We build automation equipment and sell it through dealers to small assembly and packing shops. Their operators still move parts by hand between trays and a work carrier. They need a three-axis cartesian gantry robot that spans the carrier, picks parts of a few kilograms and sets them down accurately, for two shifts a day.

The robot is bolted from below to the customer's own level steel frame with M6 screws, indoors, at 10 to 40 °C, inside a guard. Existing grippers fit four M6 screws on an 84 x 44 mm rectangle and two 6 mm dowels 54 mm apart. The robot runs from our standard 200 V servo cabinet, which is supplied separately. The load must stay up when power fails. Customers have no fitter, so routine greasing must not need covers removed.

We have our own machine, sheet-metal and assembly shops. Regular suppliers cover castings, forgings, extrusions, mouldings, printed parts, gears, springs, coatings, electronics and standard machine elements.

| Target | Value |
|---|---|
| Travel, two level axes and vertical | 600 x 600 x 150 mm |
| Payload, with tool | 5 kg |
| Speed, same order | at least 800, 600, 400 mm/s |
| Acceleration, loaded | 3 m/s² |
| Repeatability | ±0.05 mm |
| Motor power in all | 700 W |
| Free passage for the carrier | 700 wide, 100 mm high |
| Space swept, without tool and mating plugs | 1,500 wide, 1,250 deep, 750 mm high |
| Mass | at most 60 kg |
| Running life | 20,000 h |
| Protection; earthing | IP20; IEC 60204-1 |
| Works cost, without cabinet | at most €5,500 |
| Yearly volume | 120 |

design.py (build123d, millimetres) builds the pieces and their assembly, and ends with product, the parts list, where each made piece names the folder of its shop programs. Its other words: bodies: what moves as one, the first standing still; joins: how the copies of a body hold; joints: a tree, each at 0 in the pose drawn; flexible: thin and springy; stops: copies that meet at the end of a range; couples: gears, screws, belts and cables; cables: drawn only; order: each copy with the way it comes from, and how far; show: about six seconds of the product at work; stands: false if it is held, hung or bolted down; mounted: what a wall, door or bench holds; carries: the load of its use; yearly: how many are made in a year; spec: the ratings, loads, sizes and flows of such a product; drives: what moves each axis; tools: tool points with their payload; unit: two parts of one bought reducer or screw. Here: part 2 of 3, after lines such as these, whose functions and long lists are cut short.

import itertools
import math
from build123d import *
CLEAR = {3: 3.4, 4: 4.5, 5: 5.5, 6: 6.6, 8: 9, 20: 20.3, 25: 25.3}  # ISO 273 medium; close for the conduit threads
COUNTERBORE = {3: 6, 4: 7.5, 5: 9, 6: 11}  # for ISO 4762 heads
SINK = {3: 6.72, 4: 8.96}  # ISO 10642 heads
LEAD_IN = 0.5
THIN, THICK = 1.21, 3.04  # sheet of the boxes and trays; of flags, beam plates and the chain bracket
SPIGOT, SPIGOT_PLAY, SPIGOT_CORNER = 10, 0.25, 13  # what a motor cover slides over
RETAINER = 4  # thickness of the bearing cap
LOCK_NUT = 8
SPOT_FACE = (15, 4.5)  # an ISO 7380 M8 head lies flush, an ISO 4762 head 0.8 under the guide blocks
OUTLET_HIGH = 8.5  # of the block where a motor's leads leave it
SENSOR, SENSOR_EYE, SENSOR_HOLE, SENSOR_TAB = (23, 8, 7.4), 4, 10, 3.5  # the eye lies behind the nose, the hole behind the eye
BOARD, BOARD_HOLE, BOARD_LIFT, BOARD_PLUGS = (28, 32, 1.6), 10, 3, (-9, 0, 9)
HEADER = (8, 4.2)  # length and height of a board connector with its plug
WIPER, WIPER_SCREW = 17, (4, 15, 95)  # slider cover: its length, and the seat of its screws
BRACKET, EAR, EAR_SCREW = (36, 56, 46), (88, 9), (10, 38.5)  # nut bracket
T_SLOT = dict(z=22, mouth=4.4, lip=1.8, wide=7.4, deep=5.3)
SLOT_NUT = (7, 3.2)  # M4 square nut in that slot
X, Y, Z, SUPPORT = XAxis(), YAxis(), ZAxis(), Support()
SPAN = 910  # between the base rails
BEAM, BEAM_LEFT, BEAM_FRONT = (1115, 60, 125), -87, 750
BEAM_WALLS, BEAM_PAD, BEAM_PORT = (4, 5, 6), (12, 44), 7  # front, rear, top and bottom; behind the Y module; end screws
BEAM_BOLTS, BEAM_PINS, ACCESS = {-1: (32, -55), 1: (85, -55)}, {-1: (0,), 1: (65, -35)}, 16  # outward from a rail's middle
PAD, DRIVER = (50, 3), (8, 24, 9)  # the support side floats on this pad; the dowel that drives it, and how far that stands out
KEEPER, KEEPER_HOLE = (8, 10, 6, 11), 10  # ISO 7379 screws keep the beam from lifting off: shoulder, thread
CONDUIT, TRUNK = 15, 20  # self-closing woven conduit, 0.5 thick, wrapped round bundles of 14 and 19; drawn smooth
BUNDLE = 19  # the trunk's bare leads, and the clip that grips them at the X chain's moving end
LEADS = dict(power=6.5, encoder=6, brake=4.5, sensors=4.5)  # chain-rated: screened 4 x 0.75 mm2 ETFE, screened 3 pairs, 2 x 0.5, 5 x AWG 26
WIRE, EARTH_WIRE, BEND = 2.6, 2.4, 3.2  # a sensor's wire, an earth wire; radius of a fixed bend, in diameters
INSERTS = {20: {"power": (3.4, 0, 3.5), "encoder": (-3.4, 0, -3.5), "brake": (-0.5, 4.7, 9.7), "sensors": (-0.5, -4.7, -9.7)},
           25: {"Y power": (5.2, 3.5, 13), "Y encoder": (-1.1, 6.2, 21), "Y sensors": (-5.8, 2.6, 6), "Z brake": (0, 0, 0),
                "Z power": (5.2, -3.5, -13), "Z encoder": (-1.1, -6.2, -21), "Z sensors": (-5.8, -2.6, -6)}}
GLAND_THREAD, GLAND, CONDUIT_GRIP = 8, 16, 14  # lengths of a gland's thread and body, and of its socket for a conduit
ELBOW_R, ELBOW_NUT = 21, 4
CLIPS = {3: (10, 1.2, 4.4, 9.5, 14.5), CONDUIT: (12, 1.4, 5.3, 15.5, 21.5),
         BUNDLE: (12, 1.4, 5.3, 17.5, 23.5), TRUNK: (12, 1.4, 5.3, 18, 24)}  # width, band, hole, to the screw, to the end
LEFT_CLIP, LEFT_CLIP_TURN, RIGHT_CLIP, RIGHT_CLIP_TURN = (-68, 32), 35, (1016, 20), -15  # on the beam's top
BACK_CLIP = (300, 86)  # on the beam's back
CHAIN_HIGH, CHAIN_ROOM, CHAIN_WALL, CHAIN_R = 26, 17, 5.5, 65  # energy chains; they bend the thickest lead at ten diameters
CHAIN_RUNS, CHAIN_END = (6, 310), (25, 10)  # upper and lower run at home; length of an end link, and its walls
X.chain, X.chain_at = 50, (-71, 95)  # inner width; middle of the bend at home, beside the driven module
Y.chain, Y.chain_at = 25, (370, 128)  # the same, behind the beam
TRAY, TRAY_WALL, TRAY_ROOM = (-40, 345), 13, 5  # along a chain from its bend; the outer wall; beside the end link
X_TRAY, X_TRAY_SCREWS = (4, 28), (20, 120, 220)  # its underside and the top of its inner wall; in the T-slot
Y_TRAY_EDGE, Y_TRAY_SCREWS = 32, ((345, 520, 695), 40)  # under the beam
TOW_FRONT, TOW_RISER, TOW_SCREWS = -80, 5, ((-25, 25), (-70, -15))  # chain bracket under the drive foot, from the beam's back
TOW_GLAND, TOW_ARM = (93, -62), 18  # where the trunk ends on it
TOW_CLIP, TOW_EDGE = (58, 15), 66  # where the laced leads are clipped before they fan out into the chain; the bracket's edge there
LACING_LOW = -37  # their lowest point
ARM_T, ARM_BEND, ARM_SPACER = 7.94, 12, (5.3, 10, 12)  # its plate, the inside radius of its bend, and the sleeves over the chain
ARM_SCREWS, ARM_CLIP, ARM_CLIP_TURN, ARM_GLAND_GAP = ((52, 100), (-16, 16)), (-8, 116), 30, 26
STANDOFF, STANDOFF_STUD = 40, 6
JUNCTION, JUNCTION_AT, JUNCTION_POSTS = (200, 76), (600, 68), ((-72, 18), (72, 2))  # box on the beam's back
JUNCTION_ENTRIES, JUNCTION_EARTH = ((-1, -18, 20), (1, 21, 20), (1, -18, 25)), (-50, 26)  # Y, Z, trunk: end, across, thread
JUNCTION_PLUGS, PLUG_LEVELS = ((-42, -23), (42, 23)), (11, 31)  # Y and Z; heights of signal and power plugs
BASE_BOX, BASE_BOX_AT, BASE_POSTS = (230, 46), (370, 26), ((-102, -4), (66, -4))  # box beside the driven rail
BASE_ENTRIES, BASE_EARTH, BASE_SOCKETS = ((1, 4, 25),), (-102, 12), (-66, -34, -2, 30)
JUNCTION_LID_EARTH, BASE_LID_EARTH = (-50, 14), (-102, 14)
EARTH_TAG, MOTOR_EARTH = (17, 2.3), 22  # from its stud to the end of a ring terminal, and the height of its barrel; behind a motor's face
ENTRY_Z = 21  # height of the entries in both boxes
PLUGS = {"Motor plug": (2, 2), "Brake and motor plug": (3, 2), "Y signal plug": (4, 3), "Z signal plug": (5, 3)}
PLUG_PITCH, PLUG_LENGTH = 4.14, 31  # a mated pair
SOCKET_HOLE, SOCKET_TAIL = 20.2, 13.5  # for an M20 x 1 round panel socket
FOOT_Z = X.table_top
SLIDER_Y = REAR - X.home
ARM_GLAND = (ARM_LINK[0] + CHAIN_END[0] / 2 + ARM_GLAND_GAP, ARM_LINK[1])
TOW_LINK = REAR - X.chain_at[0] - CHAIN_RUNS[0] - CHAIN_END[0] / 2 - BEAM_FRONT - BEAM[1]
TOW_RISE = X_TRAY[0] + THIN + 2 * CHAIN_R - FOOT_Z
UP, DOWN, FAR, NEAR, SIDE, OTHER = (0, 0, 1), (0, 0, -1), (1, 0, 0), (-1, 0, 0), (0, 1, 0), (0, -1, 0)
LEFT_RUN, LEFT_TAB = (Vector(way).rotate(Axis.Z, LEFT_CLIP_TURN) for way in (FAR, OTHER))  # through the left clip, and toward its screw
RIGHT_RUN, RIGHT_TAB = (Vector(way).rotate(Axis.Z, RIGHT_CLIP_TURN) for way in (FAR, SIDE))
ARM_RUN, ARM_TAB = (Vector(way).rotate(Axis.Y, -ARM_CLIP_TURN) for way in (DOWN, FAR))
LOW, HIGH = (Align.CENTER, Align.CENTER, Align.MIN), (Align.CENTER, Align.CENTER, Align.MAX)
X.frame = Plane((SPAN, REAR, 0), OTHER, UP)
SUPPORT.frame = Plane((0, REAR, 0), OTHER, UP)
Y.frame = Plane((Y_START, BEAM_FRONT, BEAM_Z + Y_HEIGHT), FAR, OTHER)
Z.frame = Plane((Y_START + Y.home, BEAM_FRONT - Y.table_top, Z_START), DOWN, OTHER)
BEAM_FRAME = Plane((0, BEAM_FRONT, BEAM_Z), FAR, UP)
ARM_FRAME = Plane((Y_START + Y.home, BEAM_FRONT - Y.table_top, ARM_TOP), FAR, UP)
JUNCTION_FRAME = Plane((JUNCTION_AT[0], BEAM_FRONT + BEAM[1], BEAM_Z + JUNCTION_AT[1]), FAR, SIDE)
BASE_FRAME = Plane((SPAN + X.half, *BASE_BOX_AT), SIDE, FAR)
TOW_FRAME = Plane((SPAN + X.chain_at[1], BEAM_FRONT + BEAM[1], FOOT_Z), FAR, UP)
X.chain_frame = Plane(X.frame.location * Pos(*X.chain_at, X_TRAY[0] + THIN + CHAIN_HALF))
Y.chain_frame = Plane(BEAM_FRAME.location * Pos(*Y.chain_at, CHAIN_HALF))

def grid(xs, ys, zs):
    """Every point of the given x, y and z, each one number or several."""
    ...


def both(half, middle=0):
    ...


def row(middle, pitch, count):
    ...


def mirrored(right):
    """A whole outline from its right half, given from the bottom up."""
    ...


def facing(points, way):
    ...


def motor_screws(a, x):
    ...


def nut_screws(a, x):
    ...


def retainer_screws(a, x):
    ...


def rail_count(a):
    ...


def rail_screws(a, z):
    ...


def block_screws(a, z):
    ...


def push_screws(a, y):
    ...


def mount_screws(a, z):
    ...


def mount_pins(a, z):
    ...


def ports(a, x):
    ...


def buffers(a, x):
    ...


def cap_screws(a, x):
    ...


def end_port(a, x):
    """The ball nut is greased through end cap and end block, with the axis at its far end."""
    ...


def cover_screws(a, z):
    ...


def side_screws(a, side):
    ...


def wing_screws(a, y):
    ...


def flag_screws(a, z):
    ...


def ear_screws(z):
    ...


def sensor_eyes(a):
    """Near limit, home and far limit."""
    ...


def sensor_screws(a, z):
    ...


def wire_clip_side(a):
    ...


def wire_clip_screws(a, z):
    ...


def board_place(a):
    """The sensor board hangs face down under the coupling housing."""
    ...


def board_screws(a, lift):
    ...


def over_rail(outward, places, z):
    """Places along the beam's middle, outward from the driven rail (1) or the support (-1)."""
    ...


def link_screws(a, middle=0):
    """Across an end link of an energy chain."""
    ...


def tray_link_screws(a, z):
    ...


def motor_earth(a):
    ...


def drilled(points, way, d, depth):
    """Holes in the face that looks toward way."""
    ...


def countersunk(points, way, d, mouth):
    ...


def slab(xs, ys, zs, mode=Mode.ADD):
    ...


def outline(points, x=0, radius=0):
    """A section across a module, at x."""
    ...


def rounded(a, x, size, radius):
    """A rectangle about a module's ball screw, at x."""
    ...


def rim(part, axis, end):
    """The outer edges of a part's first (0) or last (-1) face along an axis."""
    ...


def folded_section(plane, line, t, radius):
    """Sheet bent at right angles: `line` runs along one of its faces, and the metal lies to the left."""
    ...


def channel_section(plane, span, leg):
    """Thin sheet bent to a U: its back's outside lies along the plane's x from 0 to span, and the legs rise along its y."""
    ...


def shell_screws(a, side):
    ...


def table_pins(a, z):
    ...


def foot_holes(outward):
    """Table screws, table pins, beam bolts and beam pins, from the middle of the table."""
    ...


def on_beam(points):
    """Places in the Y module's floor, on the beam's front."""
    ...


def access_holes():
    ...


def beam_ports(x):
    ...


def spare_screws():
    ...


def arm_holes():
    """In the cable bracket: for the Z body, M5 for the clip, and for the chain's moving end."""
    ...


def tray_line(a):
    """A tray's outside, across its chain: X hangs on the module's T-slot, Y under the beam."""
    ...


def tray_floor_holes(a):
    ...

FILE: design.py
def make_tray(a):
    """Bears and guides the lower run of an energy chain over the whole stroke, and holds its fixed end"""
    with BuildPart() as tray:
        extrude(folded_section(Plane.YZ.offset(a.chain_at[0] + TRAY[0]), tray_line(a), THIN, THIN), TRAY[1] - TRAY[0], FAR)
        drilled(tray_floor_holes(a), DOWN, CLEAR[5], THIN)
        if a is X:
            drilled(grid(X_TRAY_SCREWS, X.half, T_SLOT["z"]), OTHER, CLEAR[4], THIN)
    return tray.part


def make_box(size, posts, entries, earth):
    """Floor and ends of a wiring box"""
    length, width = size
    with BuildPart() as box:
        extrude(channel_section(Plane((-length / 2, width / 2, 0), FAR, OTHER), length, STANDOFF), width, OTHER)
        drilled([(*p, 0) for p in posts], DOWN, CLEAR[4], THIN)
        drilled([(*earth, 0)], DOWN, 4, THIN)
        for end, y, m in entries:
            drilled([(end * length / 2, y, ENTRY_Z)], (end, 0, 0), CLEAR[m], THIN)
    return box.part


def lid_size(size):
    """Outside width and depth of a box's lid."""
    return size[1] + 2 * (THIN + 0.3), STANDOFF + THIN - 0.5


def make_lid(size, posts, earth, sockets=()):
    """Top and sides of a wiring box"""
    span, leg = lid_size(size)
    top = STANDOFF + 2 * THIN
    with BuildPart() as lid:
        extrude(channel_section(Plane((-size[0] / 2, -span / 2, top), SIDE, NEAR), span, leg), size[0], FAR)
        drilled([(*p, top) for p in posts], UP, CLEAR[4], THIN)
        drilled([(*earth, top)], UP, 4, THIN)
        for x in sockets:
            drilled([(x, 0, top)], UP, SOCKET_HOLE, THIN)
    return lid.part


# ---------------------------------------------------------------- bought pieces


def make_screw(kind, m, length):
    """ISO 4762, ISO 7380, ISO 4026 or ISO 10642."""
    with BuildPart() as screw:
        Cylinder(m / 2, length, align=HIGH)
        chamfer(rim(screw, Axis.Z, 0), min(0.12 * m, 0.6))
        if kind == "Cap":
            top, key = m, {3: 2.5, 4: 3, 5: 4, 6: 5, 8: 6}[m]
            Cylinder({3: 5.5, 4: 7, 5: 8.5, 6: 10, 8: 13}[m] / 2, top, align=LOW)
            chamfer(rim(screw, Axis.Z, -1), 0.1 * m)
        elif kind == "Button":
            top, key, r = 0.55 * m, {3: 2, 4: 2.5, 5: 3, 8: 5}[m], {3: 5.7, 4: 7.6, 5: 9.5, 8: 14}[m] / 2
            with BuildSketch(Plane.XZ):
                with BuildLine():
                    Polyline((0.42 * m, top), (0, top), (0, 0), (r, 0), (r, 0.15 * top))
                    RadiusArc((r, 0.15 * top), (0.42 * m, top), -1.2 * r)
                make_face()
            revolve(axis=Axis.Z)
        elif kind == "Set":
            top, key = 0, m / 2
        else:
            top, key = 0, {3: 2, 4: 2.5}[m]
            Cone(m / 2, SINK[m] / 2, (SINK[m] - m) / 2, align=HIGH)
        with BuildSketch(Plane.XY.offset(top)):
            RegularPolygon(key / 2, 6, major_radius=False)
        extrude(amount=-(0.55 if kind == "Cap" else 0.35) * m, mode=Mode.SUBTRACT)
    return screw.part


def make_board_screw():
    """ISO 4017 M3 x 10: a spanner reaches it from the side while the module stays bolted down."""
    with BuildPart() as screw:
        Cylinder(1.5, 10, align=HIGH)
        chamfer(rim(screw, Axis.Z, 0), 0.36)
        with BuildSketch():
            RegularPolygon(5.5 / 2, 6, major_radius=False)
        extrude(amount=2)
    return screw.part


def toothed_washer(m):
    with BuildSketch() as washer:
        Circle(m)
        Circle(m / 2, mode=Mode.SUBTRACT)
        with PolarLocations(m, 10):
            Rectangle(0.35 * m, 0.2 * m, mode=Mode.SUBTRACT)
    return washer.sketch


def make_bonding_screw():
    """M3 x 8 button screw. Its captive toothed washer bites through a motor cover's paint and earths it to the bare thread below."""
    washer = 0.4
    with BuildPart() as screw:
        extrude(toothed_washer(3), washer)
        with Locations((0, 0, washer)):
            add(make_screw("Button", 3, 8))
    return screw.part


def make_shoulder_screw():
    """ISO 7379; its shoulder stands on z = 0."""
    d, shoulder, m, length = KEEPER
    with BuildPart() as screw:
        Cylinder(m / 2, length, align=HIGH)
        Cylinder(d / 2, shoulder, align=LOW)
        with Locations((0, 0, shoulder)):
            Cylinder(6.5, 5.5, align=LOW)
        chamfer(rim(screw, Axis.Z, 0) + rim(screw, Axis.Z, -1), 0.6)
        with BuildSketch(screw.faces().sort_by(Axis.Z)[-1]):
            RegularPolygon(2, 6, major_radius=False)
        extrude(amount=-3.3, mode=Mode.SUBTRACT)
    return screw.part


def make_pin(d, length=16):
    with BuildPart() as pin:
        Cylinder(d / 2, length, align=LOW)
        chamfer(pin.edges().filter_by(GeomType.CIRCLE), 0.1 * d)
    return pin.part


def make_ring(bore, outside, width):
    """A bearing's ring, or a spacer sleeve."""
    with BuildPart() as ring:
        Cylinder(outside / 2, width, align=LOW)
        Hole(bore / 2)
        chamfer(ring.edges().filter_by(GeomType.CIRCLE), 0.3)
    return ring.part


def make_nut(m, across, high, sides=6):
    with BuildPart() as nut:
        with BuildSketch():
            RegularPolygon(across / 2, sides, major_radius=False, rotation=45 * (sides == 4))
            Circle(m / 2, mode=Mode.SUBTRACT)
        extrude(amount=high)
    return nut.part


def rail_section(g, x, play=0):
    w, n, h = g.width / 2 + play, g.waist / 2 + play, g.height
    return outline(mirrored([(w, -play), (w, 0.45 * h), (n, 0.58 * h), (n, 0.68 * h), (w, 0.8 * h), (w, 0.95 * h + play), (w - 0.05 * h, h + play)]), x)


def make_rail(a):
    g = a.guide
    with BuildPart() as rail:
        extrude(rail_section(g, -a.rail_length / 2), a.rail_length, FAR)
        with Locations(*grid(row(0, g.pitch, rail_count(a)), 0, g.height)):
            CounterBoreHole(g.m / 2 + 0.25, g.head / 2, g.sink)
    return rail.part


def block_threads(g):
    return grid(*g.holes, g.top)


def make_block(g):
    length, width = g.block
    with BuildPart() as block:
        slab(both(g.steel / 2), both(width / 2), (g.gap, g.top))
        chamfer(block.edges().filter_by(Axis.X).group_by(Axis.Z)[-1], 0.3)
        slab(both(length / 2), both(width / 2 - 0.5), (g.gap, g.top - 1))  # ball returns and wipers
        extrude(rail_section(g, -length / 2, 0.03), length, FAR, mode=Mode.SUBTRACT)  # it runs on preloaded balls
        drilled(block_threads(g), UP, g.m, g.deep)
        drilled([g.nipple], SIDE, 3, 4.5)
    return block.part


def make_block_nipple():
    """Flush funnel nipple, DIN 3405."""
    with BuildPart() as nipple:
        Cylinder(2.5, 1.6, align=LOW)
        Cylinder(1.5, 3.5, align=HIGH)
        Hole(0.5)
        countersunk([(0, 0, 1.6)], UP, 1, 3.6)
    return nipple.part


def make_ball_screw(a):
    """Along z from the shoulder that seats on the bearing pair."""
    length = a.thread_end + RETAINER
    with BuildPart() as screw:
        Cylinder(a.d / 2, length, align=LOW)
        Cylinder(a.journal[0] / 2, a.journal[1], align=HIGH)
        Cylinder(a.drive[0] / 2, a.journal[1] + a.drive[1], align=HIGH)
        Cylinder(a.floating[0] / 2, length + a.tail, align=LOW)
        chamfer(rim(screw, Axis.Z, 0) + rim(screw, Axis.Z, -1), LEAD_IN)
        with BuildSketch(Plane.XY.offset(length + a.floating[2])):  # DIN 471 groove
            Circle(a.d / 2)
            Circle(a.groove / 2, mode=Mode.SUBTRACT)
        extrude(amount=1.1, mode=Mode.SUBTRACT)
    return screw.part


def make_ball_nut(a):
    """Along z from the flange's seating face."""
    d, flats, t = a.nut_flange
    with BuildPart() as nut:
        Cylinder(d / 2, t, align=HIGH)
        Box(d, flats, t, align=HIGH, mode=Mode.INTERSECT)
        Cylinder(a.nut[0] / 2 - 0.01, a.nut[1] - t, align=LOW)
        chamfer(rim(nut, Axis.Z, -1), 0.8)
        Hole(a.d / 2)
        drilled([(y, z - a.axis, 0) for _, y, z in nut_screws(a, 0)], UP, CLEAR[a.nut_m], t)
        drilled([(0, flats / 2, -t / 2)], SIDE, 6, 6.5)
        drilled([(0, flats / 2, -t / 2)], SIDE, 2, flats / 2)
    return nut.part


def make_grease_nipple(a):
    """Angled nipple. Its funnel looks toward +x, in line with the port in the end cap."""
    high = a.grease_z - a.axis - a.nut_flange[1] / 2
    with BuildPart() as nipple:
        Box(8, 8, high + 3.5, align=LOW)
        Cylinder(3, 4.5, align=HIGH)
        drilled([(0, 0, -4.5)], DOWN, 2, high + 6)
        drilled([(4, 0, high)], FAR, 1.6, 4)
        countersunk([(4, 0, high)], FAR, 1.6, 5.5)
    return nipple.part


def make_circlip(a):
    r = a.groove / 2
    with BuildPart() as ring:
        with BuildSketch():
            with Locations((0, 0.4)):
                Circle(r + 1.6)
            with Locations((0, -r - 0.5)):
                RectangleRounded(9, 4, 1)
            Circle(r, mode=Mode.SUBTRACT)
            Rectangle(2.6, 2 * r, align=(Align.CENTER, Align.MAX), mode=Mode.SUBTRACT)
            with Locations((-2.9, -r - 1), (2.9, -r - 1)):
                Circle(0.75, mode=Mode.SUBTRACT)
        extrude(amount=1)
    return ring.part


def make_coupling(a):
    """Along z from the motor's end: two slit hubs with a clamp screw each. Two disc packs on a spacer take the offset of the shafts,
    whose ends run free in their bore; they are drawn as one sleeve"""
    r, length, hub = a.coupling / 2, a.coupling_length, a.coupling_hub
    with BuildPart() as coupling:
        Cylinder(r - 1.5, length, align=LOW)
        with Locations((0, 0, 0), (0, 0, length - hub)):
            Cylinder(r, hub, align=LOW)
        drilled([(0, 0, 0)], DOWN, a.shaft[0], hub)
        drilled([(0, 0, hub)], DOWN, a.disc_bore, length - 2 * hub)
        drilled([(0, 0, length)], UP, a.drive[0], hub)
        for z in (hub / 2, length - hub / 2):
            slab((0, r), both(0.5), both(hub / 2, z), Mode.SUBTRACT)
            drilled([(0.65 * r, r, z)], SIDE, 6, r - 4)
            with Locations(*facing([(0.65 * r, 4, z)], SIDE)):
                add(make_screw("Cap", 3, 10))
    return coupling.part


def motor_section(a, x):
    """The square case, relieved at the corners for the flange screws."""
    with BuildSketch(Plane.YZ.offset(x)) as section:
        with Locations((0, a.axis)):
            Rectangle(a.motor_size, a.motor_size)
            relief = a.motor_size - a.motor_circle * math.sqrt(0.5) + COUNTERBORE[a.motor_m]
            with GridLocations(a.motor_size, a.motor_size, 2, 2):
                RectangleRounded(relief, relief, COUNTERBORE[a.motor_m] / 2, mode=Mode.SUBTRACT)
    return section.sketch


def make_motor(a):
    with BuildPart() as motor:
        extrude(rounded(a, a.flange, (a.motor_size, a.motor_size), 2), a.motor_flange, NEAR)
        extrude(motor_section(a, a.flange), a.stator, NEAR)
        with Locations(*facing([(a.flange, 0, a.axis)], FAR)):
            Cylinder(a.pilot / 2 - 0.01, 3, align=LOW)
        drilled(motor_screws(a, a.flange), FAR, CLEAR[a.motor_m], a.motor_flange)
        drilled([(a.flange + 3, 0, a.axis)], FAR, a.shaft[0] + 0.06, a.stator + 3)
        drilled([(a.flange - 11, 0, a.axis)], FAR, a.motor_size / 2 + 1, a.stator - 20)  # the rotor's room
        under = a.axis - a.motor_size / 2
        slab([a.flange + x for x in a.outlet_block[0]], a.outlet_block[1], (under - OUTLET_HIGH, under))  # its own leads are potted in here
        drilled([motor_earth(a)], UP, 4, 7)
    return motor.part


def make_rotor(a):
    with BuildPart() as rotor:
        with Locations(*facing([(a.case_end - 6, 0, a.axis)], FAR)):
            Cylinder(a.shaft[0] / 2, a.flange + a.shaft[1] - a.case_end + 6, align=LOW)
        chamfer(rim(rotor, Axis.X, -1), LEAD_IN)
        with Locations(*facing([(a.flange - 11.1, 0, a.axis)], FAR)):
            Cylinder(a.motor_size / 4, a.stator - 20.2, align=HIGH)  # the magnets
    return rotor.part


def make_brake(a):
    """The spring-applied brake in the motor's back."""
    with BuildPart() as brake:
        extrude(motor_section(a, a.case_end), a.brake, FAR)
        drilled([(a.case_end, 0, a.axis)], NEAR, a.shaft[0] + 1, a.brake)
    return brake.part


def make_encoder(a):
    with BuildPart() as encoder:
        with Locations(*facing([(a.case_end, 0, a.axis)], NEAR)):
            Cylinder(a.encoder[0] / 2, a.encoder[1], align=LOW)
        fillet(rim(encoder, Axis.X, 0), 2)
        drilled([(a.case_end, 0, a.axis)], FAR, a.shaft[0] + 1, 7)
    return encoder.part


def make_plug(piece):
    """A polarised wire-to-wire plug, latched into its socket housing; the leads leave along x."""
    wide, high = (poles * PLUG_PITCH / 2 + 1.75 for poles in PLUGS[piece])
    end = PLUG_LENGTH / 2
    with BuildPart() as plug:
        slab((-end, end - 7), both(wide), both(high))
        slab((end - 7, end), both(wide - 1), both(high - 1))
        slab((0, end - 1), (-wide - 2.5, -wide), both(2))  # latch
    return plug.part


def make_buffer(a):
    with BuildPart() as buffer:
        Cylinder(a.buffer[0] / 2, a.buffer[1], align=LOW)
        fillet(rim(buffer, Axis.Z, -1), 1)
        Cylinder(a.m / 2, 6.5, align=HIGH)
    return buffer.part


def make_sensor():
    """It looks up from its origin; the lead leaves toward -x."""
    length, width, high = SENSOR
    with BuildPart() as sensor:
        slab((SENSOR_EYE - length, SENSOR_EYE), both(width / 2), (0, high))
        slab(both(3.5, -SENSOR_HOLE), both(width / 2), (SENSOR_TAB, high), Mode.SUBTRACT)
        drilled([(-SENSOR_HOLE, 0, high)], UP, 3.2, high)
    return sensor.part


def make_header(poles):
    """Side-entry header with its latched plug; the lead leaves toward +x."""
    length, high = HEADER
    with BuildPart() as header:
        slab((-length / 2, 1), both(0.625 * poles + 1.6), (0, high))
        slab((1, length / 2), both(0.625 * poles + 0.6), (0.2, high))
    return header.part


def make_clip(d):
    """The cable runs along y; the screw is toward +x."""
    width, band, hole, to_screw, to_end = CLIPS[d]
    with BuildPart() as clip:
        with BuildSketch(Plane.XZ):
            Rectangle(to_end, 2 * band, align=Align.MIN)
            with Locations((0, d / 2 + band)):
                Circle(d / 2 + band)
                Circle(d / 2, mode=Mode.SUBTRACT)
        extrude(amount=width / 2, both=True)
        drilled([(to_screw, 0, 0)], DOWN, hole, 2 * band)
    return clip.part


def lead_size(name):
    return LEADS[name.split()[-1]]


def insert_holes(m):
    """The strain relief: one hole grips each lead; a spare one is pegged."""
    with BuildSketch() as holes:
        for name, (x, y, _) in INSERTS[m].items():
            with Locations((x, y)):
                Circle(lead_size(name) / 2)
    return holes.sketch


def make_fitting(m, conduit=0):
    """Strain-relief gland, with or without a socket for a conduit; its thread points to -z."""
    with BuildPart() as fitting:
        with BuildSketch():
            RegularPolygon(m / 2 + 2, 6, major_radius=False)
        extrude(amount=5)
        Cylinder(m / 2 + 1.5, GLAND, align=LOW)
        if conduit:
            Cylinder(conduit / 2 + 1.5, GLAND + CONDUIT_GRIP, align=LOW)
            drilled([(0, 0, GLAND + CONDUIT_GRIP)], UP, conduit + 0.2, CONDUIT_GRIP)
        chamfer(rim(fitting, Axis.Z, -1), LEAD_IN)
        Cylinder(m / 2, GLAND_THREAD, align=HIGH)
        drilled([(0, 0, 0)], UP, m - 4, GLAND_THREAD)
        extrude(insert_holes(m), GLAND, UP, mode=Mode.SUBTRACT)
    return fitting.part


def make_elbow():
    """Swivel elbow with the strain relief in its thread, which points to -z; the conduit leaves toward -y."""
    with BuildPart() as elbow:
        with BuildSketch(Plane.XY.offset(ELBOW_NUT)):
            Circle(CONDUIT / 2 + 1.2)
            Circle(CONDUIT / 2 - 0.2, mode=Mode.SUBTRACT)
        revolve(axis=Axis((0, -ELBOW_R, ELBOW_NUT), FAR), revolution_arc=90)
        with BuildSketch():
            RegularPolygon(12, 6, major_radius=False)
        extrude(amount=ELBOW_NUT)
        Cylinder(10, GLAND_THREAD, align=HIGH)
        extrude(insert_holes(20), ELBOW_NUT, UP, mode=Mode.SUBTRACT)
        extrude(insert_holes(20), GLAND_THREAD, DOWN, mode=Mode.SUBTRACT)
        with Locations(*facing([(0, -ELBOW_R, ELBOW_R + ELBOW_NUT)], OTHER)):
            Cylinder(CONDUIT / 2 + 1.5, CONDUIT_GRIP, align=LOW)
            Cylinder(CONDUIT / 2 + 0.1, CONDUIT_GRIP, align=LOW, mode=Mode.SUBTRACT)
    return elbow.part


def make_chain_end(a):
    """End link of an energy chain, with a threaded steel bush in each wall."""
    length, wall = CHAIN_END
    with BuildPart() as link:
        Box(length, a.chain + 2 * wall, CHAIN_HIGH)
        Box(length, a.chain, CHAIN_ROOM, mode=Mode.SUBTRACT)
        drilled(grid(0, link_screws(a), CHAIN_HIGH / 2), UP, 5, CHAIN_HIGH)
    return link.part


def make_socket(pins):
    """Round panel socket: the panel's back lies on z = 0, the plug comes from +z."""
    with BuildPart() as socket:
        Cylinder(10, 13, align=LOW)
        Cylinder(12, 2.5, align=HIGH)
        Cylinder(10, 8.5, align=HIGH)
        drilled([(0, 0, 13)], UP, 17, 12)
        slab(both(1.1), (8, 9.1), (1, 13), Mode.SUBTRACT)  # keyway
        with BuildSketch(Plane.XY.offset(-SOCKET_TAIL)):
            with PolarLocations(5.5, pins):
                Circle(1 if pins < 8 else 0.5)
        extrude(amount=SOCKET_TAIL + 11)
    return socket.part


def make_standoff():
    with BuildPart() as standoff:
        with BuildSketch():
            RegularPolygon(3.5, 6, major_radius=False)
        extrude(amount=STANDOFF)
        Cylinder(2, STANDOFF_STUD, align=HIGH)
        drilled([(0, 0, STANDOFF)], UP, 4, 9)
    return standoff.part


def make_earth_stud():
    with BuildPart() as stud:
        Cylinder(2, 10, align=LOW)
    return stud.part


def make_earth_nut():
    with BuildPart() as nut:
        extrude(toothed_washer(4), 0.5)
        with Locations((0, 0, 0.5)):
            add(make_nut(4, 7, 3.2))
    return nut.part


def make_ring_terminal():
    with BuildPart() as terminal:
        Cylinder(4, 0.8, align=LOW)
        slab((0, 8), both(2), (0, 0.8))
        with Locations(*facing([(EARTH_TAG[0], 0, EARTH_TAG[1])], FAR)):
            Cylinder(2.2, 10, align=HIGH)
        Hole(2.15)
    return terminal.part


def make_hole_plug():
    """Its six fingers snap behind the beam's top wall."""
    wall, nose = BEAM_WALLS[2] + 0.05, 3
    with BuildPart() as plug:
        Cylinder(ACCESS / 2 + 1.5, 1.2, align=LOW)
        chamfer(rim(plug, Axis.Z, -1), 0.6)
        Cylinder(ACCESS / 2 - 0.05, wall, align=HIGH)
        with Locations((0, 0, -wall)):
            Cone(ACCESS / 2 - 0.6, ACCESS / 2 + 0.4, nose, align=HIGH)
        drilled([(0, 0, 0)], UP, ACCESS - 2.4, wall + nose)
        with PolarLocations(0, 3):
            Box(2 * ACCESS, 2, wall + nose, align=HIGH, mode=Mode.SUBTRACT)
    return plug.part


# ---------------------------------------------------------------- order of assembly

PLACES, ORDER, JOINS, NAMED, WIRED = {}, [], [], {}, {}
BODIES = {name: [] for name in ("base", "gantry", "y slider", "z slider", "x screw", "y screw", "z screw")}
X.fixed_to, X.moves = SUPPORT.fixed_to, SUPPORT.moves = "base", "gantry"
Y.fixed_to, Y.moves = "gantry", "y slider"
Z.fixed_to, Z.moves = "y slider", "z slider"


def point(frame, p):
    return [round(v, 3) for v in frame.from_local_coords(tuple(p))]


def heading(frame, way):
    return [round(v, 4) for v in (frame.from_local_coords(tuple(way)) - frame.origin).normalized()]


class Bench:
    """Places copies in a frame on one body, and notes each as a step of the assembly."""

    def __init__(self, steps, body, frame):
        self.steps, self.body, self.frame = steps, body, frame

    def copies(self, piece, places):
        names = []
        for place in places if isinstance(places, list) else [places]:
            PLACES.setdefault(piece, []).append(self.frame.location * place)
            names.append(f"{piece}-{len(PLACES[piece])}")
        BODIES[self.body] += names
        return names

    def step(self, names, way, travel):
        self.steps.append({"put": names, "from": heading(self.frame, way), "travel": travel} if self.steps else {"put": names})
        return names

    def put(self, piece, places=Location(), way=UP, travel=120):
        return self.step(self.copies(piece, places), way, travel)

    def screw(self, piece, points, way=UP, travel=120):
        return self.put(piece, facing(points, way), way, travel)

    def pins(self, d, points, way, held_by, length=16, proud=8):
        """Dowels, pressed in."""
        names = self.put(f"Dowel {d}x{length}", [p * Pos(0, 0, proud - length) for p in facing(points, way)], way)
        JOINS.extend([name, held_by, "press"] for name in names)

    def wired(self, name, piece, place, way=None):
        """A gland or plug, whose place the cables then follow by that name."""
        self.put(piece, place.location, way or place.z_dir)
        WIRED[name] = self.body, Plane(PLACES[piece][-1])

    def group(self, name, steps, way, travel):
        self.steps.append({"group": name, "steps": steps})
        self.step(["@" + name], way, travel)


def on_screw(a, x):
    """Puts a round piece's z on the ball screw, its x across the module."""
    return Plane((x, 0, a.axis), SIDE, FAR).location


def benches(a, steps):
    """For a module's fixed pieces, for its slider, and for what turns with its screw."""
    slider = a.frame.shift_origin(a.frame.from_local_coords((a.home, 0, 0)))
    return Bench(steps, a.fixed_to, a.frame), Bench(steps, a.moves, slider), Bench(steps, f"{a.name.lower()} screw", a.frame)


def sized(a, piece):
    """The wide modules share their pieces; Z has its own."""
    return f"Z {piece.lower()}" if a is Z else piece


def fit_guides(a, steps):
    """Rails, sensors, blocks and carriage. The master rail is pushed against its shoulder; a second one is tightened as the carriage passes."""
    fixed, slider, _ = benches(a, steps)
    g = a.guide
    fixed.put(sized(a, "Guide rail"), [Pos(a.middle, y, a.rail_z) for y in a.rails])
    fixed.screw("Cap screw M3x12" if a is Z else "Cap screw M4x16", rail_screws(a, a.rail_z + g.height - g.sink))
    if a is not SUPPORT:
        fixed.put("Sensor", [Pos(x, a.sensor_y, a.bed) for x in sensor_eyes(a)])
        fixed.screw("Button screw M3x8", sensor_screws(a, a.bed + SENSOR_TAB))
        fixed.put("Wire clip", [Pos(x, a.wire_ys[2], a.bed) * Rot(0, 0, 90 * wire_clip_side(a)) for x in a.clips])
        fixed.screw("Button screw M4x10", wire_clip_screws(a, a.bed + 2 * CLIPS[3][1]))
    aside = benches(a, [])[1]
    NAMED[a, "carriage"], = aside.put("Support carriage" if a is SUPPORT else sized(a, "Carriage"))
    for y, side in zip(a.rails[::-1], a.grease_sides[::-1]):
        places = [Pos(x, y, a.rail_z) * Rot(0, 0, 90 - 90 * side) for x in a.blocks]
        aside.put(sized(a, "Guide block"), places, DOWN)
        aside.put("Block nipple", [p * Plane(g.nipple, z_dir=SIDE).location for p in places], (0, side, 0))
        if y > 0:
            aside.screw("Set screw M6x20", push_screws(a, y - g.block[1] / 2 - 20), OTHER)
    aside.screw("Cap screw M3x8" if a is Z else "Cap screw M4x16", block_screws(a, a.block_screw if a is Z else a.deck))
    if a is not SUPPORT:
        aside.put("Flag", Pos(a.flag, a.sensor_y, a.keel) * Rot(180, 0, 0), DOWN)
        aside.screw("Sunk screw M3x8", flag_screws(a, a.keel - THICK), DOWN)
    slider.group(f"{a.name} carriage", aside.steps, NEAR, 230)

def fit_ball_screw(a, steps):
    """The nut stays on its screw, and goes in with it. Its screws stay slack until the bearings are in."""
    _, slider, _ = benches(a, steps)
    _, nut_side, screw_side = benches(a, [])
    out, (_, flats, t) = 1 if a is Z else -1, a.nut_flange
    pair = screw_side.copies(f"{a.name} ball screw", on_screw(a, -RETAINER))
    pair += nut_side.copies(f"{a.name} ball nut", on_screw(a, a.nut_seat) * Rot(0, 90 + 90 * out, 0))
    NAMED[a, "screw"], NAMED[a, "nut"] = nut_side.step(pair, UP, 0)
    nut_side.put("Long grease nipple" if a is Y else "Grease nipple", Pos(a.nut_seat + out * t / 2, 0, a.axis + flats / 2))
    if a is Z:
        slider.group("Z ball screw", nut_side.steps, FAR, 380)
    else:
        nut_side.put(f"{a.name} nut bracket", way=FAR, travel=a.end)
        nut_side.screw("Cap screw M4x16" if a is Y else "Cap screw M5x20", nut_screws(a, a.nut_seat - t), NEAR, 200)
        slider.group(f"{a.name} ball screw", nut_side.steps, UP, 120)
        slider.screw("Cap screw M5x20", ear_screws(a.ear_seat + EAR[1]))


def fit_bearing(a, steps, number, x):
    fixed, _, turning = benches(a, steps)
    return fixed.step(fixed.copies(f"Outer ring {number}", on_screw(a, x)) + turning.copies(f"Inner ring {number}", on_screw(a, x)), FAR, 60)


def fit_drive(a, steps):
    """Housing with bearings and board, far block, coupling, motor, motor cover and cap.

    On X and Y the carriage is run to each end, where housing and far block take the nut's height and are tightened; the nut bracket
    then takes their line sideways. On Z the nut centres itself on the fixed bearings, and is screwed tight from the open far end.
    """
    fixed, slider, turning = benches(a, steps)
    aside = benches(a, [])[0]
    aside.put(f"{a.name} housing")
    for k in (0, 1):
        fit_bearing(a, aside.steps, 7202 if a is X else 7201, a.pair_end + k * a.fixed[2])
    aside.put(f"Bearing cap {a.fixed[1]}", on_screw(a, -RETAINER), FAR)
    aside.screw("Sunk screw M4x12", retainer_screws(a, 0), FAR)
    NAMED[a, "near buffer"] = aside.screw(sized(a, "Buffer"), buffers(a, 0), FAR)[0]
    card = Bench([], a.fixed_to, Plane(a.frame.location * board_place(a)))
    board, = card.put("Sensor board")
    headers = card.put("Sensor connector", [Pos(BOARD[0] / 2 - 2, y, BOARD[2]) for y in BOARD_PLUGS])
    headers = headers + card.put("Signal connector", Pos(2 - BOARD[0] / 2, 0, BOARD[2]) * Rot(0, 0, 180))
    JOINS.extend([name, board, "solder"] for name in headers)
    aside.screw("Board spacer", board_screws(a, -BOARD_LIFT), DOWN)
    aside.group(f"{a.name} board", card.steps, DOWN, 40)
    aside.screw("Hexagon screw M3x10", board_screws(a, BOARD[2]), DOWN)
    fixed.group(f"{a.name} housing", aside.steps, NEAR, 100)
    fixed.screw("Cap screw M4x30" if a is Z else "Cap screw M5x25", ports(a, a.m + 0.5 - a.housing), NEAR)
    turning.put(f"Spacer {a.journal[0]}", on_screw(a, a.pair_end - a.spacer), NEAR)
    turning.put(f"Lock nut M{a.journal[0]}", on_screw(a, a.pair_end - a.spacer - LOCK_NUT), NEAR)
    if a is Z:
        slider.screw("Cap screw M5x20", nut_screws(a, a.nut_seat + a.nut_flange[2]), FAR, 220)

    fit_bearing(a, steps, 6002 if a is X else 6000, a.thread_end)
    turning.put(f"Circlip {a.floating[0]}", on_screw(a, a.thread_end + a.floating[2]), FAR)
    aside = benches(a, [])[0]
    aside.put(f"{a.name} end block", Pos(a.far, 0, 0))
    NAMED[a, "far buffer"] = aside.screw(sized(a, "Buffer"), buffers(a, a.far), NEAR)[0]
    fixed.group(f"{a.name} end block", aside.steps, FAR, 70)
    fit_ends(a, steps)

    coupling, = turning.put(f"{a.name} coupling", on_screw(a, a.tip + a.coupling_grip - a.coupling_length), NEAR)
    NAMED[a, "motor"], = fixed.copies(f"{a.name} motor", Location())
    NAMED[a, "rotor"], = turning.copies(f"{a.name} rotor", Location())
    behind = fixed.copies(f"{a.name} encoder", Location()) + (fixed.copies("Z brake", Location()) if a.brake else [])
    fixed.step([NAMED[a, "motor"], NAMED[a, "rotor"], *behind], NEAR, 60)
    JOINS.extend([coupling, NAMED[a, shaft], "clamp"] for shaft in ("screw", "rotor"))
    fixed.screw("Cap screw M4x12" if a is Z else "Cap screw M5x16", motor_screws(a, a.flange - a.motor_flange), NEAR, 140)
    earth = Plane(motor_earth(a), NEAR, UP)
    fixed.wired(f"{a.name} motor earth", "Ring terminal", earth)
    fixed.put("Button screw M4x6", earth.offset(0.8).location)

    fixed.put(f"{a.name} motor cover", way=NEAR, travel=200)
    if a is Z:  # mated above the cover's mouth, and tucked in
        for kind, piece, p in zip(("power", "signal"), ("Brake and motor plug", "Z signal plug"), a.plugs):
            fixed.wired(f"head {kind}", piece, Plane(p, NEAR, SIDE), NEAR)
    aside = benches(a, [])[0]
    cap, = aside.put(f"{a.name} motor cap")
    fit_earth(aside, f"{a.name} cap", cap, Plane((a.back, *a.earth), OTHER, FAR), a.cap_floor)
    if a is X:
        for piece, p in zip(("Power socket", "Signal socket"), a.sockets):
            aside.put(piece, facing([(a.back + a.cap_floor, *p)], NEAR), FAR)
        aside.screw("Socket nut", [(a.back, *p) for p in a.sockets], NEAR)
    elif a is Y:
        aside.wired("Y outlet", "Conduit fitting", Plane((a.back, *a.outlet), OTHER, NEAR))
    fixed.group(f"{a.name} motor cap", aside.steps, NEAR, 80)
    for side in (-1, 1):
        fixed.screw("Bonding screw", shell_screws(a, side), (0, side, 0))
    if a is Z:
        fixed.wired("Z outlet", "Conduit elbow", Plane((a.outlet[0], -a.shell[0] / 2, a.outlet[1]), UP, OTHER))


def fit_ends(a, steps):
    """The screws through the side walls, and the end caps."""
    fixed = benches(a, steps)[0]
    for side in (-1, 1):
        fixed.screw("Button screw M4x10" if a is Z else "Button screw M5x12", side_screws(a, side), (0, side, 0))
    turned = Plane(a.frame.location * Pos(a.far, 0, 0) * Rot(0, 0, 180))
    for frame, piece in [(a.frame, sized(a, "End cap"))] + [(turned, "Rear cap")] * (a is SUPPORT):
        end = Bench(steps, a.fixed_to, frame)
        end.put(piece, Pos(a.end, 0, 0), FAR)
        x = a.end + a.end_cap - a.m - 0.5
        end.screw("Cap screw M4x10" if a is Z else "Cap screw M5x12", ports(a, x) + cap_screws(a, x), FAR)
        end.screw("Set screw M6x8", end_port(a, a.end + 8), FAR)  # shuts the grease port, and seats on the end block


def fit_cover(a, steps):
    """Long cover, table and slider covers."""
    fixed, slider, _ = benches(a, steps)
    fixed.put(sized(a, "Long cover"))
    fixed.screw("Button screw M4x10" if a is Z else "Cap screw M5x12", cover_screws(a, a.crown))
    NAMED[a, "table"], = slider.put({Y: "Y table", Z: "Tool plate"}.get(a, "X table"))
    for side in (-1, 1):
        slider.screw("Button screw M5x12" if a is Z else "Button screw M5x16", wing_screws(a, side * a.wing[1]), (0, side, 0))
        if a is not Z:
            slider.put("Slider cover", Pos(side * a.table / 2, 0, 0) * Rot(0, 0, 90 - 90 * side))
            slider.screw("Cap screw M3x10", grid(side * (a.table / 2 + WIPER_SCREW[0]), both(WIPER_SCREW[1]), WIPER_SCREW[2]), (side, 0, 0), 40)


def fit_module(a, steps):
    fit_guides(a, steps)
    if a is SUPPORT:
        for name, place in (("front", Pos(a.far, 0, 0)), ("rear", Rot(0, 0, 180))):
            frame = Plane(a.frame.location * place)
            aside = Bench([], a.fixed_to, frame)
            aside.put("Support end block")
            aside.screw("Buffer", buffers(a, 0), NEAR)
            Bench(steps, a.fixed_to, frame).group(f"Support {name} block", aside.steps, FAR, 70)
        fit_ends(a, steps)
    else:
        fit_ball_screw(a, steps)
        fit_drive(a, steps)
    if a is not Z:
        fit_cover(a, steps)


def fit_clip(bench, d, at, to_screw, way):
    place = Plane(at, to_screw, way).location
    bench.put({CONDUIT: "Conduit clip", BUNDLE: "Lead clip", TRUNK: "Trunk clip"}[d], place, way)
    bench.put("Button screw M5x8", place * Pos(CLIPS[d][3], 0, 2 * CLIPS[d][1]), way)


def fit_earth(bench, name, panel, outside, t):
    """An earth stud with its terminal; `outside` is a plane on the panel's outer face that looks inward."""
    inward = outside.z_dir
    JOINS.append([*bench.put("Earth stud", outside.location, -inward), panel, "press"])  # its ribbed head clinches into the panel
    bench.wired(f"{name} earth", "Ring terminal", outside.offset(t))
    bench.put("Earth nut", outside.location * Pos(0, 0, t + 0.8), inward)


def fit_box(bench, name, size, posts, entries, glands, earth, lid_earth, sockets=()):
    """A wiring box is held by the two standoffs that carry its lid."""
    box, lid, top = Bench([], bench.body, bench.frame), Bench([], bench.body, bench.frame), STANDOFF + 2 * THIN
    fit_earth(box, f"{name} box", *box.put(f"{name} box"), Plane((*earth, 0), FAR, UP), THIN)
    for (end, y, m), gland in zip(entries, glands.items()):
        box.wired(*gland, Plane((end * size[0] / 2, y, ENTRY_Z), OTHER if sockets else UP, (end, 0, 0)))
        box.screw(f"Fitting nut M{m}", [(end * (size[0] / 2 - THIN), y, ENTRY_Z)], (-end, 0, 0), 12)
    bench.group(f"{name} box", box.steps, UP, 60)
    bench.screw("Standoff", [(*p, THIN) for p in posts])
    fit_earth(lid, f"{name} lid", *lid.put(f"{name} lid"), Plane((*lid_earth, top), FAR, DOWN), THIN)
    if sockets:
        for piece, x in zip(sockets, BASE_SOCKETS):
            lid.put(piece, Pos(x, 0, STANDOFF + THIN), DOWN)
        lid.screw("Socket nut", grid(BASE_SOCKETS, 0, top))
    else:
        for a, power, at in zip((Y, Z), ("Motor plug", "Brake and motor plug"), JUNCTION_PLUGS):
            for kind, piece, z in zip(("signal", "power"), (f"{a.name} signal plug", power), PLUG_LEVELS):
                bench.wired(f"{a.name} {kind}", piece, Plane((*at, z), FAR, UP) if a is Y else Plane((*at, z), NEAR, DOWN), UP)
    bench.group(f"{name} lid", lid.steps, UP, 60)
    bench.screw("Button screw M4x8", [(*p, top) for p in posts])


def fit_chain_end(a, steps, moving, way=UP):
    x, z = (CHAIN_RUNS[0], CHAIN_R) if moving else (CHAIN_RUNS[1], -CHAIN_R)
    Bench(steps, a.moves if moving else a.fixed_to, a.chain_frame).put(f"{a.name} energy chain", Pos(x + CHAIN_END[0] / 2, 0, z), way)


def fit_tray(a, bench, way):
    aside = Bench([], bench.body, bench.frame)
    aside.put(f"{a.name} chain tray")
    fit_chain_end(a, aside.steps, False)
    aside.screw("Button screw M5x8", tray_link_screws(a, tray_line(a)[-2][1]), DOWN)
    bench.group(f"{a.name} chain tray", aside.steps, way, 60)


def fit_chain_bracket(steps):
    aside, bench = Bench([], "gantry", TOW_FRAME), Bench(steps, "gantry", TOW_FRAME)
    aside.put("Chain bracket")
    aside.wired("trunk end", "Trunk fitting", Plane((*TOW_GLAND, 0), NEAR, UP))
    aside.screw("Fitting nut M25", [(*TOW_GLAND, -THICK)], DOWN)
    fit_chain_end(X, aside.steps, True)
    aside.screw("Button screw M5x12", grid(link_screws(X), TOW_LINK, TOW_RISE - THICK), DOWN)
    bench.group("chain bracket", aside.steps, DOWN, 120)
    bench.screw("Button screw M5x12", grid(*TOW_SCREWS, -THICK), DOWN)


def fit_robot():
    # The two base modules
    base = Bench(ORDER, "base", BASE_FRAME)
    benches(X, ORDER)[0].put("Module body")
    base.put("Slot nut", [Pos(*p, -T_SLOT["lip"] - SLOT_NUT[1]) for p in BASE_POSTS], NEAR, 500)
    benches(X, ORDER)[0].put("Slot nut", [Plane((x, X.half - T_SLOT["lip"], T_SLOT["z"]), FAR, OTHER).location for x in X_TRAY_SCREWS], NEAR, 300)
    fit_module(X, ORDER)
    benches(SUPPORT, ORDER)[0].put("Support body")
    fit_module(SUPPORT, ORDER)

    # The feet
    for piece, a, x, outward in (("Drive foot", X, SPAN, 1), ("Support foot", SUPPORT, 0, -1)):
        benches(a, ORDER)[1].pins(6, table_pins(X, a.table_top), UP, NAMED[a, "table"])
        bench = Bench(ORDER, "gantry", Plane((x, SLIDER_Y, FOOT_Z), FAR, UP))
        screws, _, _, dowels = foot_holes(outward)
        aside = Bench([], "gantry", bench.frame)
        foot, = aside.put(piece)
        if a is X:
            aside.pins(6, dowels, UP, foot)
            fit_chain_bracket(aside.steps)
        else:
            aside.pins(DRIVER[0], dowels, UP, foot, *DRIVER[1:])
            aside.put("Slide pad", Pos(*dowels))
        bench.group(piece, aside.steps, UP, 120)
        bench.screw("Cap screw M6x25", [(x, y, z - 6.5) for x, y, z in screws])

    # The Y module is built on the beam, and both are set on the feet; it is squared and bolted on the driven side, through the beam's top
    aside, beam = Bench([], "gantry", BEAM_FRAME), Bench(ORDER, "gantry", BEAM_FRAME)
    aside.pins(8, on_beam(mount_pins(Y, 0)), OTHER, *aside.put("Beam"))
    fixed = benches(Y, aside.steps)[0]
    fixed.put("Module body")
    fixed.screw("Button screw M8x16", mount_screws(Y, Y.bed - SPOT_FACE[1]))
    fit_module(Y, aside.steps)
    fit_tray(Y, aside, DOWN)
    aside.screw("Button screw M5x8", grid(*Y_TRAY_SCREWS, -THIN), DOWN)
    for x, end in ((BEAM_LEFT, -1), (BEAM_LEFT + BEAM[0], 1)):
        place = Plane((x, BEAM[1] / 2, BEAM[2] / 2), (0, end, 0), (end, 0, 0)).location
        aside.put("Beam plate", place, (end, 0, 0))
        aside.screw("Button screw M5x12", beam_ports(x + end * THICK), (end, 0, 0))
        aside.put("Button screw M5x8", [place * Pos(p) for p in spare_screws()], (end, 0, 0))
    beam.group("beam", aside.steps, UP, 60)
    beam.screw("Cap screw M8x20", over_rail(1, BEAM_BOLTS, BEAM_WALLS[2]), UP, 160)
    beam.screw("Shoulder screw", over_rail(-1, BEAM_BOLTS, -PAD[1]), UP, 160)
    JOINS.extend([name, "Beam-1", "snap"] for name in beam.screw("Hole plug", access_holes()))

    # The Z module is built and run in lying flat on the bench; its brake holds the slider while it is set on the Y table
    benches(Y, ORDER)[1].pins(6, table_pins(Y, Y.table_top), UP, NAMED[Y, "table"])
    aside, fixed = benches(Z, [])[0], benches(Z, ORDER)[0]
    aside.put("Z body")
    fit_module(Z, aside.steps)
    fixed.group("Z module", aside.steps, UP, 120)
    fixed.screw("Cap screw M5x16", mount_screws(Z, Z.bed - 5.5))
    fit_cover(Z, ORDER)

    # Wiring
    beside = benches(X, ORDER)[0]
    fit_tray(X, beside, SIDE)
    beside.screw("Button screw M4x6", grid(X_TRAY_SCREWS, X.half + THIN, T_SLOT["z"]), SIDE)
    fit_box(base, "Connector", BASE_BOX, BASE_POSTS, BASE_ENTRIES, {"base entry": "Cable gland M25"}, BASE_EARTH, BASE_LID_EARTH,
            ("Y power socket", "Brake and power socket", "Y signal socket", "Z signal socket"))
    fit_box(Bench(ORDER, "gantry", JUNCTION_FRAME), "Junction", JUNCTION, JUNCTION_POSTS, JUNCTION_ENTRIES,
            {"Y entry": "Conduit fitting", "Z entry": "Cable gland M20", "trunk start": "Trunk fitting"}, JUNCTION_EARTH, JUNCTION_LID_EARTH)
    fit_clip(beam, CONDUIT, (*LEFT_CLIP, BEAM[2]), LEFT_TAB, UP)
    fit_clip(beam, CONDUIT, (BACK_CLIP[0], BEAM[1], BACK_CLIP[1]), UP, SIDE)
    fit_clip(beam, TRUNK, (*RIGHT_CLIP, BEAM[2]), RIGHT_TAB, UP)
    fit_clip(Bench(ORDER, "gantry", TOW_FRAME), BUNDLE, (*TOW_CLIP, TOW_RISE), SIDE, UP)
    aside, arm = Bench([], "y slider", ARM_FRAME), Bench(ORDER, "y slider", ARM_FRAME)
    foot, _, link = arm_holes()
    aside.put("Cable bracket")
    aside.screw("Chain spacer", [(x, y, -ARM_T) for x, y, _ in link], DOWN)
    fit_chain_end(Y, aside.steps, True, DOWN)
    aside.screw("Cap screw M5x30", link)
    aside.wired("Z conduit end", "Conduit fitting", Plane((*ARM_GLAND, 0), NEAR, UP))
    arm.group("cable bracket", aside.steps, SIDE, 130)
    arm.screw("Button screw M5x16", [(x, ARM_T, z) for x, _, z in foot], SIDE)
    fit_clip(arm, CONDUIT, (ARM_CLIP[0], ARM_T, ARM_CLIP[1]), ARM_TAB, SIDE)


fit_robot()


def placed(piece, shape):
    return [place * shape for place in PLACES[piece]]


# ---------------------------------------------------------------- cables

CORNERS = {  # where the straights of a lead meet, in the frame of its module, box or bracket
    "X cover": {"power": [(-160, -33, 14)], "encoder": [(-158, 30, 11)], "sensors": [(-162, 34, 10)], "earth": [(-157, 42, 90)]},
    "Y cover": {"power": [(-131, -32, 14)], "encoder": [(-126, -19, 11), (-136, -25, 17)], "sensors": [(-121, 0, 13), (-137, -19, 10)],
                "earth": [(-104, 28, 88), (-116, -41, 88)]},
    "Z cover": {"power": [(-53, 50, 17)], "encoder": [(-108, -6, 14), (-96, 40, 9)], "brake": [(-95, 41, -9)], "sensors": [(-117, 4, 9)],
                "earth": [(-108, 50, 79)]},
    "Z cap": {"power": [(-195, 20, 61)], "encoder": [(-197, 16, 28)], "brake": [(-196, 18, 47)], "sensors": [(-191, -7, 20)]},
    "Y entry": {"sensors": [(-75, -20, 22)]},
    "Z entry": {"brake": [(73, 21, 22)]},
    "junction box": {"Y power": [(20, -30, 33)], "Z power": [(-31, -16, 25)], "Z encoder": [(-37, -10, 15)], "Y sensors": [(26, -24, 9)],
                     "Z brake": [(23, -11, 6)], "Z sensors": [(22, -19, 4)], "lid earth": [(42, 14, 39)]},
    "connector box": {"Y power": [(66, 8, 16)], "Z power": [(61, 7, 9), (-13, 19, 5)], "Y encoder": [(60, 4, 28), (22, -19, 3)],
                      "Z encoder": [(87, 3, 4), (60, -18, 8)], "Y sensors": [(54, 10, 27), (14, -18, 9)], "Z brake": [(46, 18, 18), (4, -10, 22)],
                      "Z sensors": [(83, 9, 4), (24, -3, 5)], "lid earth": [(51, 15, 30)]},
    "Y tray": {"encoder": [(148, 28, 21)], "brake": [(125, 64, 60)], "sensors": [(135, 19, 34)]},
    "cable bracket": {"power": [(249, 235, -26)], "encoder": [(257, 230, -26)]},
    "chain bracket": {"Z power": [(30, 31, 33)], "Y encoder": [(30, 24, 48)], "Z encoder": [(26, 35, 63)], "Y sensors": [(28, 19, 54)],
                      "Z brake": [(37, 28, 40), (28, 39, 32)], "Z sensors": [(8, 32, 74)]},
}


def along(body, frame, *points):
    """Points of a cable's way, each with the direction in which it runs on."""
    return [[body, point(frame, p), heading(frame, way)] for p, way in points]


def cable(d, *ways, finish="black rubber"):
    return {"d": d, "finish": finish, "through": [p for way in ways for p in way]}


def board_plug(a, x, y):
    """Where a lead meets a connector of the sensor board, and the way that signals cross the board."""
    card = Plane(board_place(a))
    return point(card, (x * (BOARD[0] / 2 - 2 + HEADER[0] / 2), y, BOARD[2] + HEADER[1] / 2)), heading(card, NEAR)


def sensor_wires(a):
    """From each sensor along the floor and through the housing to the board"""
    z = a.bed + SENSOR[2] / 2
    tails = [x + SENSOR_EYE - SENSOR[0] for x in sensor_eyes(a)]
    holes = [(y, min(height, a.keel - WIRE)) for y, height in a.wire_holes]
    plugs = BOARD_PLUGS[::-1] if a is Z else (0, BOARD_PLUGS[0], BOARD_PLUGS[2])
    wires = []
    for k, (tail, y, hole, plug) in enumerate(zip(tails, a.wire_ys, holes, plugs)):
        run = [(tail - back, across, z) for back, across in (a.far_wire if k == 2 else [(19, y)])]
        clipped = grid(a.clips[::-1], y, a.bed + CLIPS[3][1] + 1.5) + [(tails[1] + SENSOR[0], y, z)] if k == 2 else []
        points = [(tail, a.sensor_y, z), *run, *clipped, *[(tails[0], y, z)] * (k > 0), *grid((0, 4 - a.housing - SPIGOT), *hole)]
        way = laid(WIRE, along(a.fixed_to, a.frame, *((p, NEAR) for p in points)), along(a.fixed_to, a.frame, board_plug(a, 1, plug)))
        wires.append(cable(WIRE, way, finish="grey rubber"))
    return wires


def bent(d, start, end, corners):
    """The points between two of a cable's: straights, and arcs of its least radius at both ends and round each corner."""
    radius, (a, out), (b, into), cuts = BEND * d, map(Vector, start[1:]), map(Vector, end[1:]), [0, 0]
    for _ in range(20):
        line = [a + out * cuts[0], *corners, b - into * cuts[-1]]
        ways = [out, *((q - p).normalized() for p, q in zip(line, line[1:])), into]
        cuts = [radius * math.tan(math.radians(u.get_angle(v)) / 2) for u, v in zip(ways, ways[1:])]
    points = [(a, out)]
    for corner, cut, u, v in zip(line, cuts, ways, ways[1:]):
        turn = math.radians(u.get_angle(v))
        if turn > 0.01:
            inward, count = (v - u * u.dot(v)).normalized(), math.ceil(turn / 0.6)
            for t in (turn * k / count for k in range(count + 1)):
                p = corner + u * (radius * math.sin(t) - cut) + inward * radius * (1 - math.cos(t))
                if min((p - points[-1][0]).length, (p - b).length) > 0.6:
                    points.append((p, u * math.cos(t) + inward * math.sin(t)))
    return along(start[0], Plane.XY, *points[1:])


def laid(d, *stretches):
    """Joins fixed stretches of a way by bends; a vector between two of them is a corner to go round."""
    way, corners = [], []
    for stretch in stretches:
        if isinstance(stretch, Vector):
            corners.append(stretch)
        else:
            way, corners = way + (bent(d, way[-1], stretch[0], corners) if way else []) + stretch, []
    return way


def round_by(frame, place, lead):
    return [frame.from_local_coords(p) for p in CORNERS[place].get(lead, ())]


def through_gland(name, out, length=GLAND + CONDUIT_GRIP, hole=(0, 0)):
    """From the thread to the mouth (out = 1), or the other way (-1)."""
    return along(*WIRED[name], *(((hole[0], out * hole[1], z), (0, 0, out)) for z in (-GLAND_THREAD, length)[::out]))


def at_plug(place, kind, end):
    """Where a lead meets its plug on the motor's side (-1) or the cabinet's (1). Power and brake share one, and so do the signals."""
    name, y = {"power": ("power", 0 if place == "Y" else 3), "brake": ("power", -4), "encoder": ("signal", 4), "sensors": ("signal", -4)}[kind]
    return along(*WIRED[f"{place} {name}"], ((end * PLUG_LENGTH / 2, y, 0), FAR))


def source(a, kind):
    """Where a lead leaves its motor or the sensor board."""
    if kind == "sensors":
        return along(a.fixed_to, a.frame, board_plug(a, -1, 0))
    back, face = a.outlet_block[0]
    return along(a.fixed_to, a.frame, ((a.flange + face, a.outlet_ys[kind], a.axis - (a.motor_size + OUTLET_HIGH) / 2), (face - back, 0, 0)))


def in_chain(a, lane, past=CHAIN_END[0]):
    """From the moving end of an energy chain round its bend to the fixed end."""
    turns = [k * math.pi / 6 for k in range(7)]
    bend = [((-CHAIN_R * math.sin(t), lane, CHAIN_R * math.cos(t)), (-math.cos(t), 0, -math.sin(t))) for t in turns]
    return (along(a.moves, a.chain_frame, ((CHAIN_RUNS[0] + past, lane, CHAIN_R), NEAR))
            + along(a.fixed_to, a.chain_frame, *bend, ((CHAIN_RUNS[1] + past, lane, -CHAIN_R), FAR)))


def in_clip(body, frame, d, at, way, run):
    """Through a clip that stands at a point of a face that looks toward way."""
    width, band = CLIPS[d][:2]
    return along(body, frame, *((Vector(at) + Vector(way) * (d / 2 + band) + Vector(run) * s, run) for s in both(width / 2)))


# No conduit flexes: each has both ends on one link. From the Y motor's cap round the beam's end and over its top to the junction box
Y_DUCT = [*through_gland("Y outlet", 1),
          *along("gantry", BEAM_FRAME, ((-156, -34, 37), (-1, -0.5, 0.45)), ((-186, -54, 88), UP), ((-136, -41, 143), (1, 0.5, 0.2))),
          *in_clip("gantry", BEAM_FRAME, CONDUIT, (*LEFT_CLIP, BEAM[2]), UP, LEFT_RUN),
          *along("gantry", BEAM_FRAME, ((30, 73, 131), (1, 0.15, -0.08)), ((135, 78, 114), (1, 0, -0.25))),
          *in_clip("gantry", BEAM_FRAME, CONDUIT, (BACK_CLIP[0], BEAM[1], BACK_CLIP[1]), SIDE, FAR), *through_gland("Y entry", -1)]

# From the Z motor's cap down behind the module
Z_DUCT = laid(CONDUIT, [*through_gland("Z outlet", 1, ELBOW_NUT),
                        *along(*WIRED["Z outlet"], *(((0, ELBOW_R * (math.cos(t) - 1), ELBOW_NUT + ELBOW_R * math.sin(t)), (0, -math.sin(t), math.cos(t)))
                                                     for t in map(math.radians, (30, 60, 90))), ((0, -ELBOW_R - CONDUIT_GRIP, ELBOW_NUT + ELBOW_R), OTHER)),
                        *along("y slider", Z.frame, ((-60, -39, -7), (1, 0.5, -0.3))),
                        *in_clip("y slider", ARM_FRAME, CONDUIT, (ARM_CLIP[0], ARM_T, ARM_CLIP[1]), SIDE, ARM_RUN)], through_gland("Z conduit end", -1))

# From the junction box over the beam's right end, and down to the chain bracket
TRUNK_DUCT = laid(TRUNK, [*through_gland("trunk start", 1),
                          *along("gantry", BEAM_FRAME, ((800, 80, 111), (1, -0.05, 0.6)), ((880, 66, 134), (1, -0.32, 0.1))),
                          *in_clip("gantry", BEAM_FRAME, TRUNK, (*RIGHT_CLIP, BEAM[2]), UP, RIGHT_RUN)], through_gland("trunk end", -1))

# From there, laced into a bundle, up behind the beam to the X chain
LACING_HIGH = TOW_RISE + CLIPS[BUNDLE][1] + BUNDLE / 2
LACED = laid(9, through_gland("trunk end", -1), *(TOW_FRAME.from_local_coords((TOW_GLAND[0], TOW_CLIP[1], z)) for z in (LACING_LOW, LACING_HIGH)),
             in_clip("gantry", TOW_FRAME, BUNDLE, (*TOW_CLIP, TOW_RISE), UP, NEAR))


def sheaths():
    bands = [(CHAIN_HIGH, in_chain(a, lane, 0)) for a, count in ((X, 4), (Y, 2))
             for lane in row(0, (a.chain + 2 * CHAIN_WALL - CHAIN_HIGH) / (count - 1), count)]
    return [cable(d, way, finish="black plastic") for d, way in ((CONDUIT, Y_DUCT[1:-1]), (CONDUIT, Z_DUCT[5:-1]), (TRUNK, TRUNK_DUCT[1:-1]), *bands)]


def drawn_through(duct, hole, first, last=None):
    """A lead's way in a bundle, from its hole in the first gland to the same in the last; the bundle twists evenly between them."""
    across, before, planes = WIRED[first][1].x_dir, Vector(duct[0][2]), []
    for _, p, direction in duct:
        now = Vector(direction)
        across, before = across - (before + now) * (across.dot(now) / (1 + before.dot(now))), now
        planes.append(Plane(Vector(p), across, now))
    twist = across.get_signed_angle(WIRED[last][1].x_dir, before) if last else 0
    run = [0, 0, *itertools.accumulate(math.dist(p[1], q[1]) for p, q in zip(duct[1:-2], duct[2:-1]))]
    return [[body, point(plane, Vector(hole[:2]).rotate(Axis.Z, twist * s / run[-1])), direction]
            for (body, _, direction), plane, s in zip(duct, planes, [*run, run[-1]])]


def lead(name, *stretches):
    return cable(lead_size(name), laid(lead_size(name), *stretches))


def x_leads():
    """Round the encoder to the sockets in the cap, with slack to draw the cap back"""
    (power, signal), x = X.sockets, X.back + X.cap_floor + SOCKET_TAIL
    pins = dict(power=power, encoder=(signal[0], signal[1] + 3), sensors=(signal[0], signal[1] - 3))
    return [lead(kind, source(X, kind), *round_by(X.frame, "X cover", kind), along("base", X.frame, ((x, *pin), NEAR))) for kind, pin in pins.items()]


def y_leads():
    """Unbroken to their plugs in the junction box; cap and cover slide back along them when the gland is slackened"""
    return [lead(kind, source(Y, kind), *round_by(Y.frame, "Y cover", kind), drawn_through(Y_DUCT, hole, "Y outlet", "Y entry"),
                 *round_by(JUNCTION_FRAME, "Y entry", kind), at_plug("Y", kind, -1)) for kind, hole in INSERTS[20].items() if kind != "brake"]


def z_leads():
    """A slack loop to the plugs under the cap; from there a harness that unplugs at both ends runs through the Y chain"""
    cables = []
    for kind, hole in INSERTS[20].items():
        cables += [lead(kind, source(Z, kind), *round_by(Z.frame, "Z cover", kind), at_plug("head", kind, -1)),
                   lead(kind, at_plug("head", kind, 1), *round_by(Z.frame, "Z cap", kind), drawn_through(Z_DUCT, hole, "Z outlet", "Z conduit end"),
                        *round_by(ARM_FRAME, "cable bracket", kind), in_chain(Y, hole[2]), *round_by(JUNCTION_FRAME, "Y tray", kind),
                        through_gland("Z entry", -1, GLAND, hole), *round_by(JUNCTION_FRAME, "Z entry", kind), at_plug("Z", kind, -1))]
    return cables


def base_pin(socket, x, y):
    return along("base", BASE_FRAME, ((BASE_SOCKETS[socket] + x, y, STANDOFF + THIN - SOCKET_TAIL), UP))


def trunk_leads():
    """From the plugs in the junction box through the trunk, laced together to the X chain, and on to the sockets"""
    pins = {"Y power": (0, 0, 0), "Z power": (1, 0, 3), "Z brake": (1, 0, -3), "Y encoder": (2, 0, 3), "Y sensors": (2, 0, -3),
            "Z encoder": (3, 0, 3), "Z sensors": (3, 0, -3)}
    return [lead(name, at_plug(*name.split(), 1), *round_by(JUNCTION_FRAME, "junction box", name),
                 drawn_through(TRUNK_DUCT, hole, "trunk start", "trunk end") + drawn_through(LACED, hole, "trunk end")[2:],
                 *round_by(TOW_FRAME, "chain bracket", name), in_chain(X, hole[2]),
                 through_gland("base entry", -1, GLAND, hole), *round_by(BASE_FRAME, "connector box", name), base_pin(*pins[name]))
            for name, hole in INSERTS[25].items()]


def earth_wires():
    """From each stud to its motor's case, or to the earth pole of a power plug or socket"""
    def tag(name, way=FAR):
        return along(*WIRED[f"{name} earth"], ((EARTH_TAG[0], 0, EARTH_TAG[1]), way))

    def pole(y, z):
        return along(*WIRED["Y power"], ((PLUG_LENGTH / 2, y, z), NEAR))

    ways = [(tag("Junction box"), *round_by(JUNCTION_FRAME, "junction box", "box earth"), pole(3.5, -3.5)),
            (tag("Junction lid"), *round_by(JUNCTION_FRAME, "junction box", "lid earth"), pole(3.5, 3.5)),
            (tag("Connector box"), *round_by(BASE_FRAME, "connector box", "box earth"), base_pin(0, -5.5, 0)),
            (tag("Connector lid"), *round_by(BASE_FRAME, "connector box", "lid earth"), base_pin(0, -3, 4.5)),
            *((tag(f"{a.name} cap"), *round_by(a.frame, f"{a.name} cover", "earth"), tag(f"{a.name} motor", NEAR)) for a in (X, Y, Z))]
    return [cable(EARTH_WIRE, laid(EARTH_WIRE, *way), finish="#5a9a2c rubber") for way in ways]
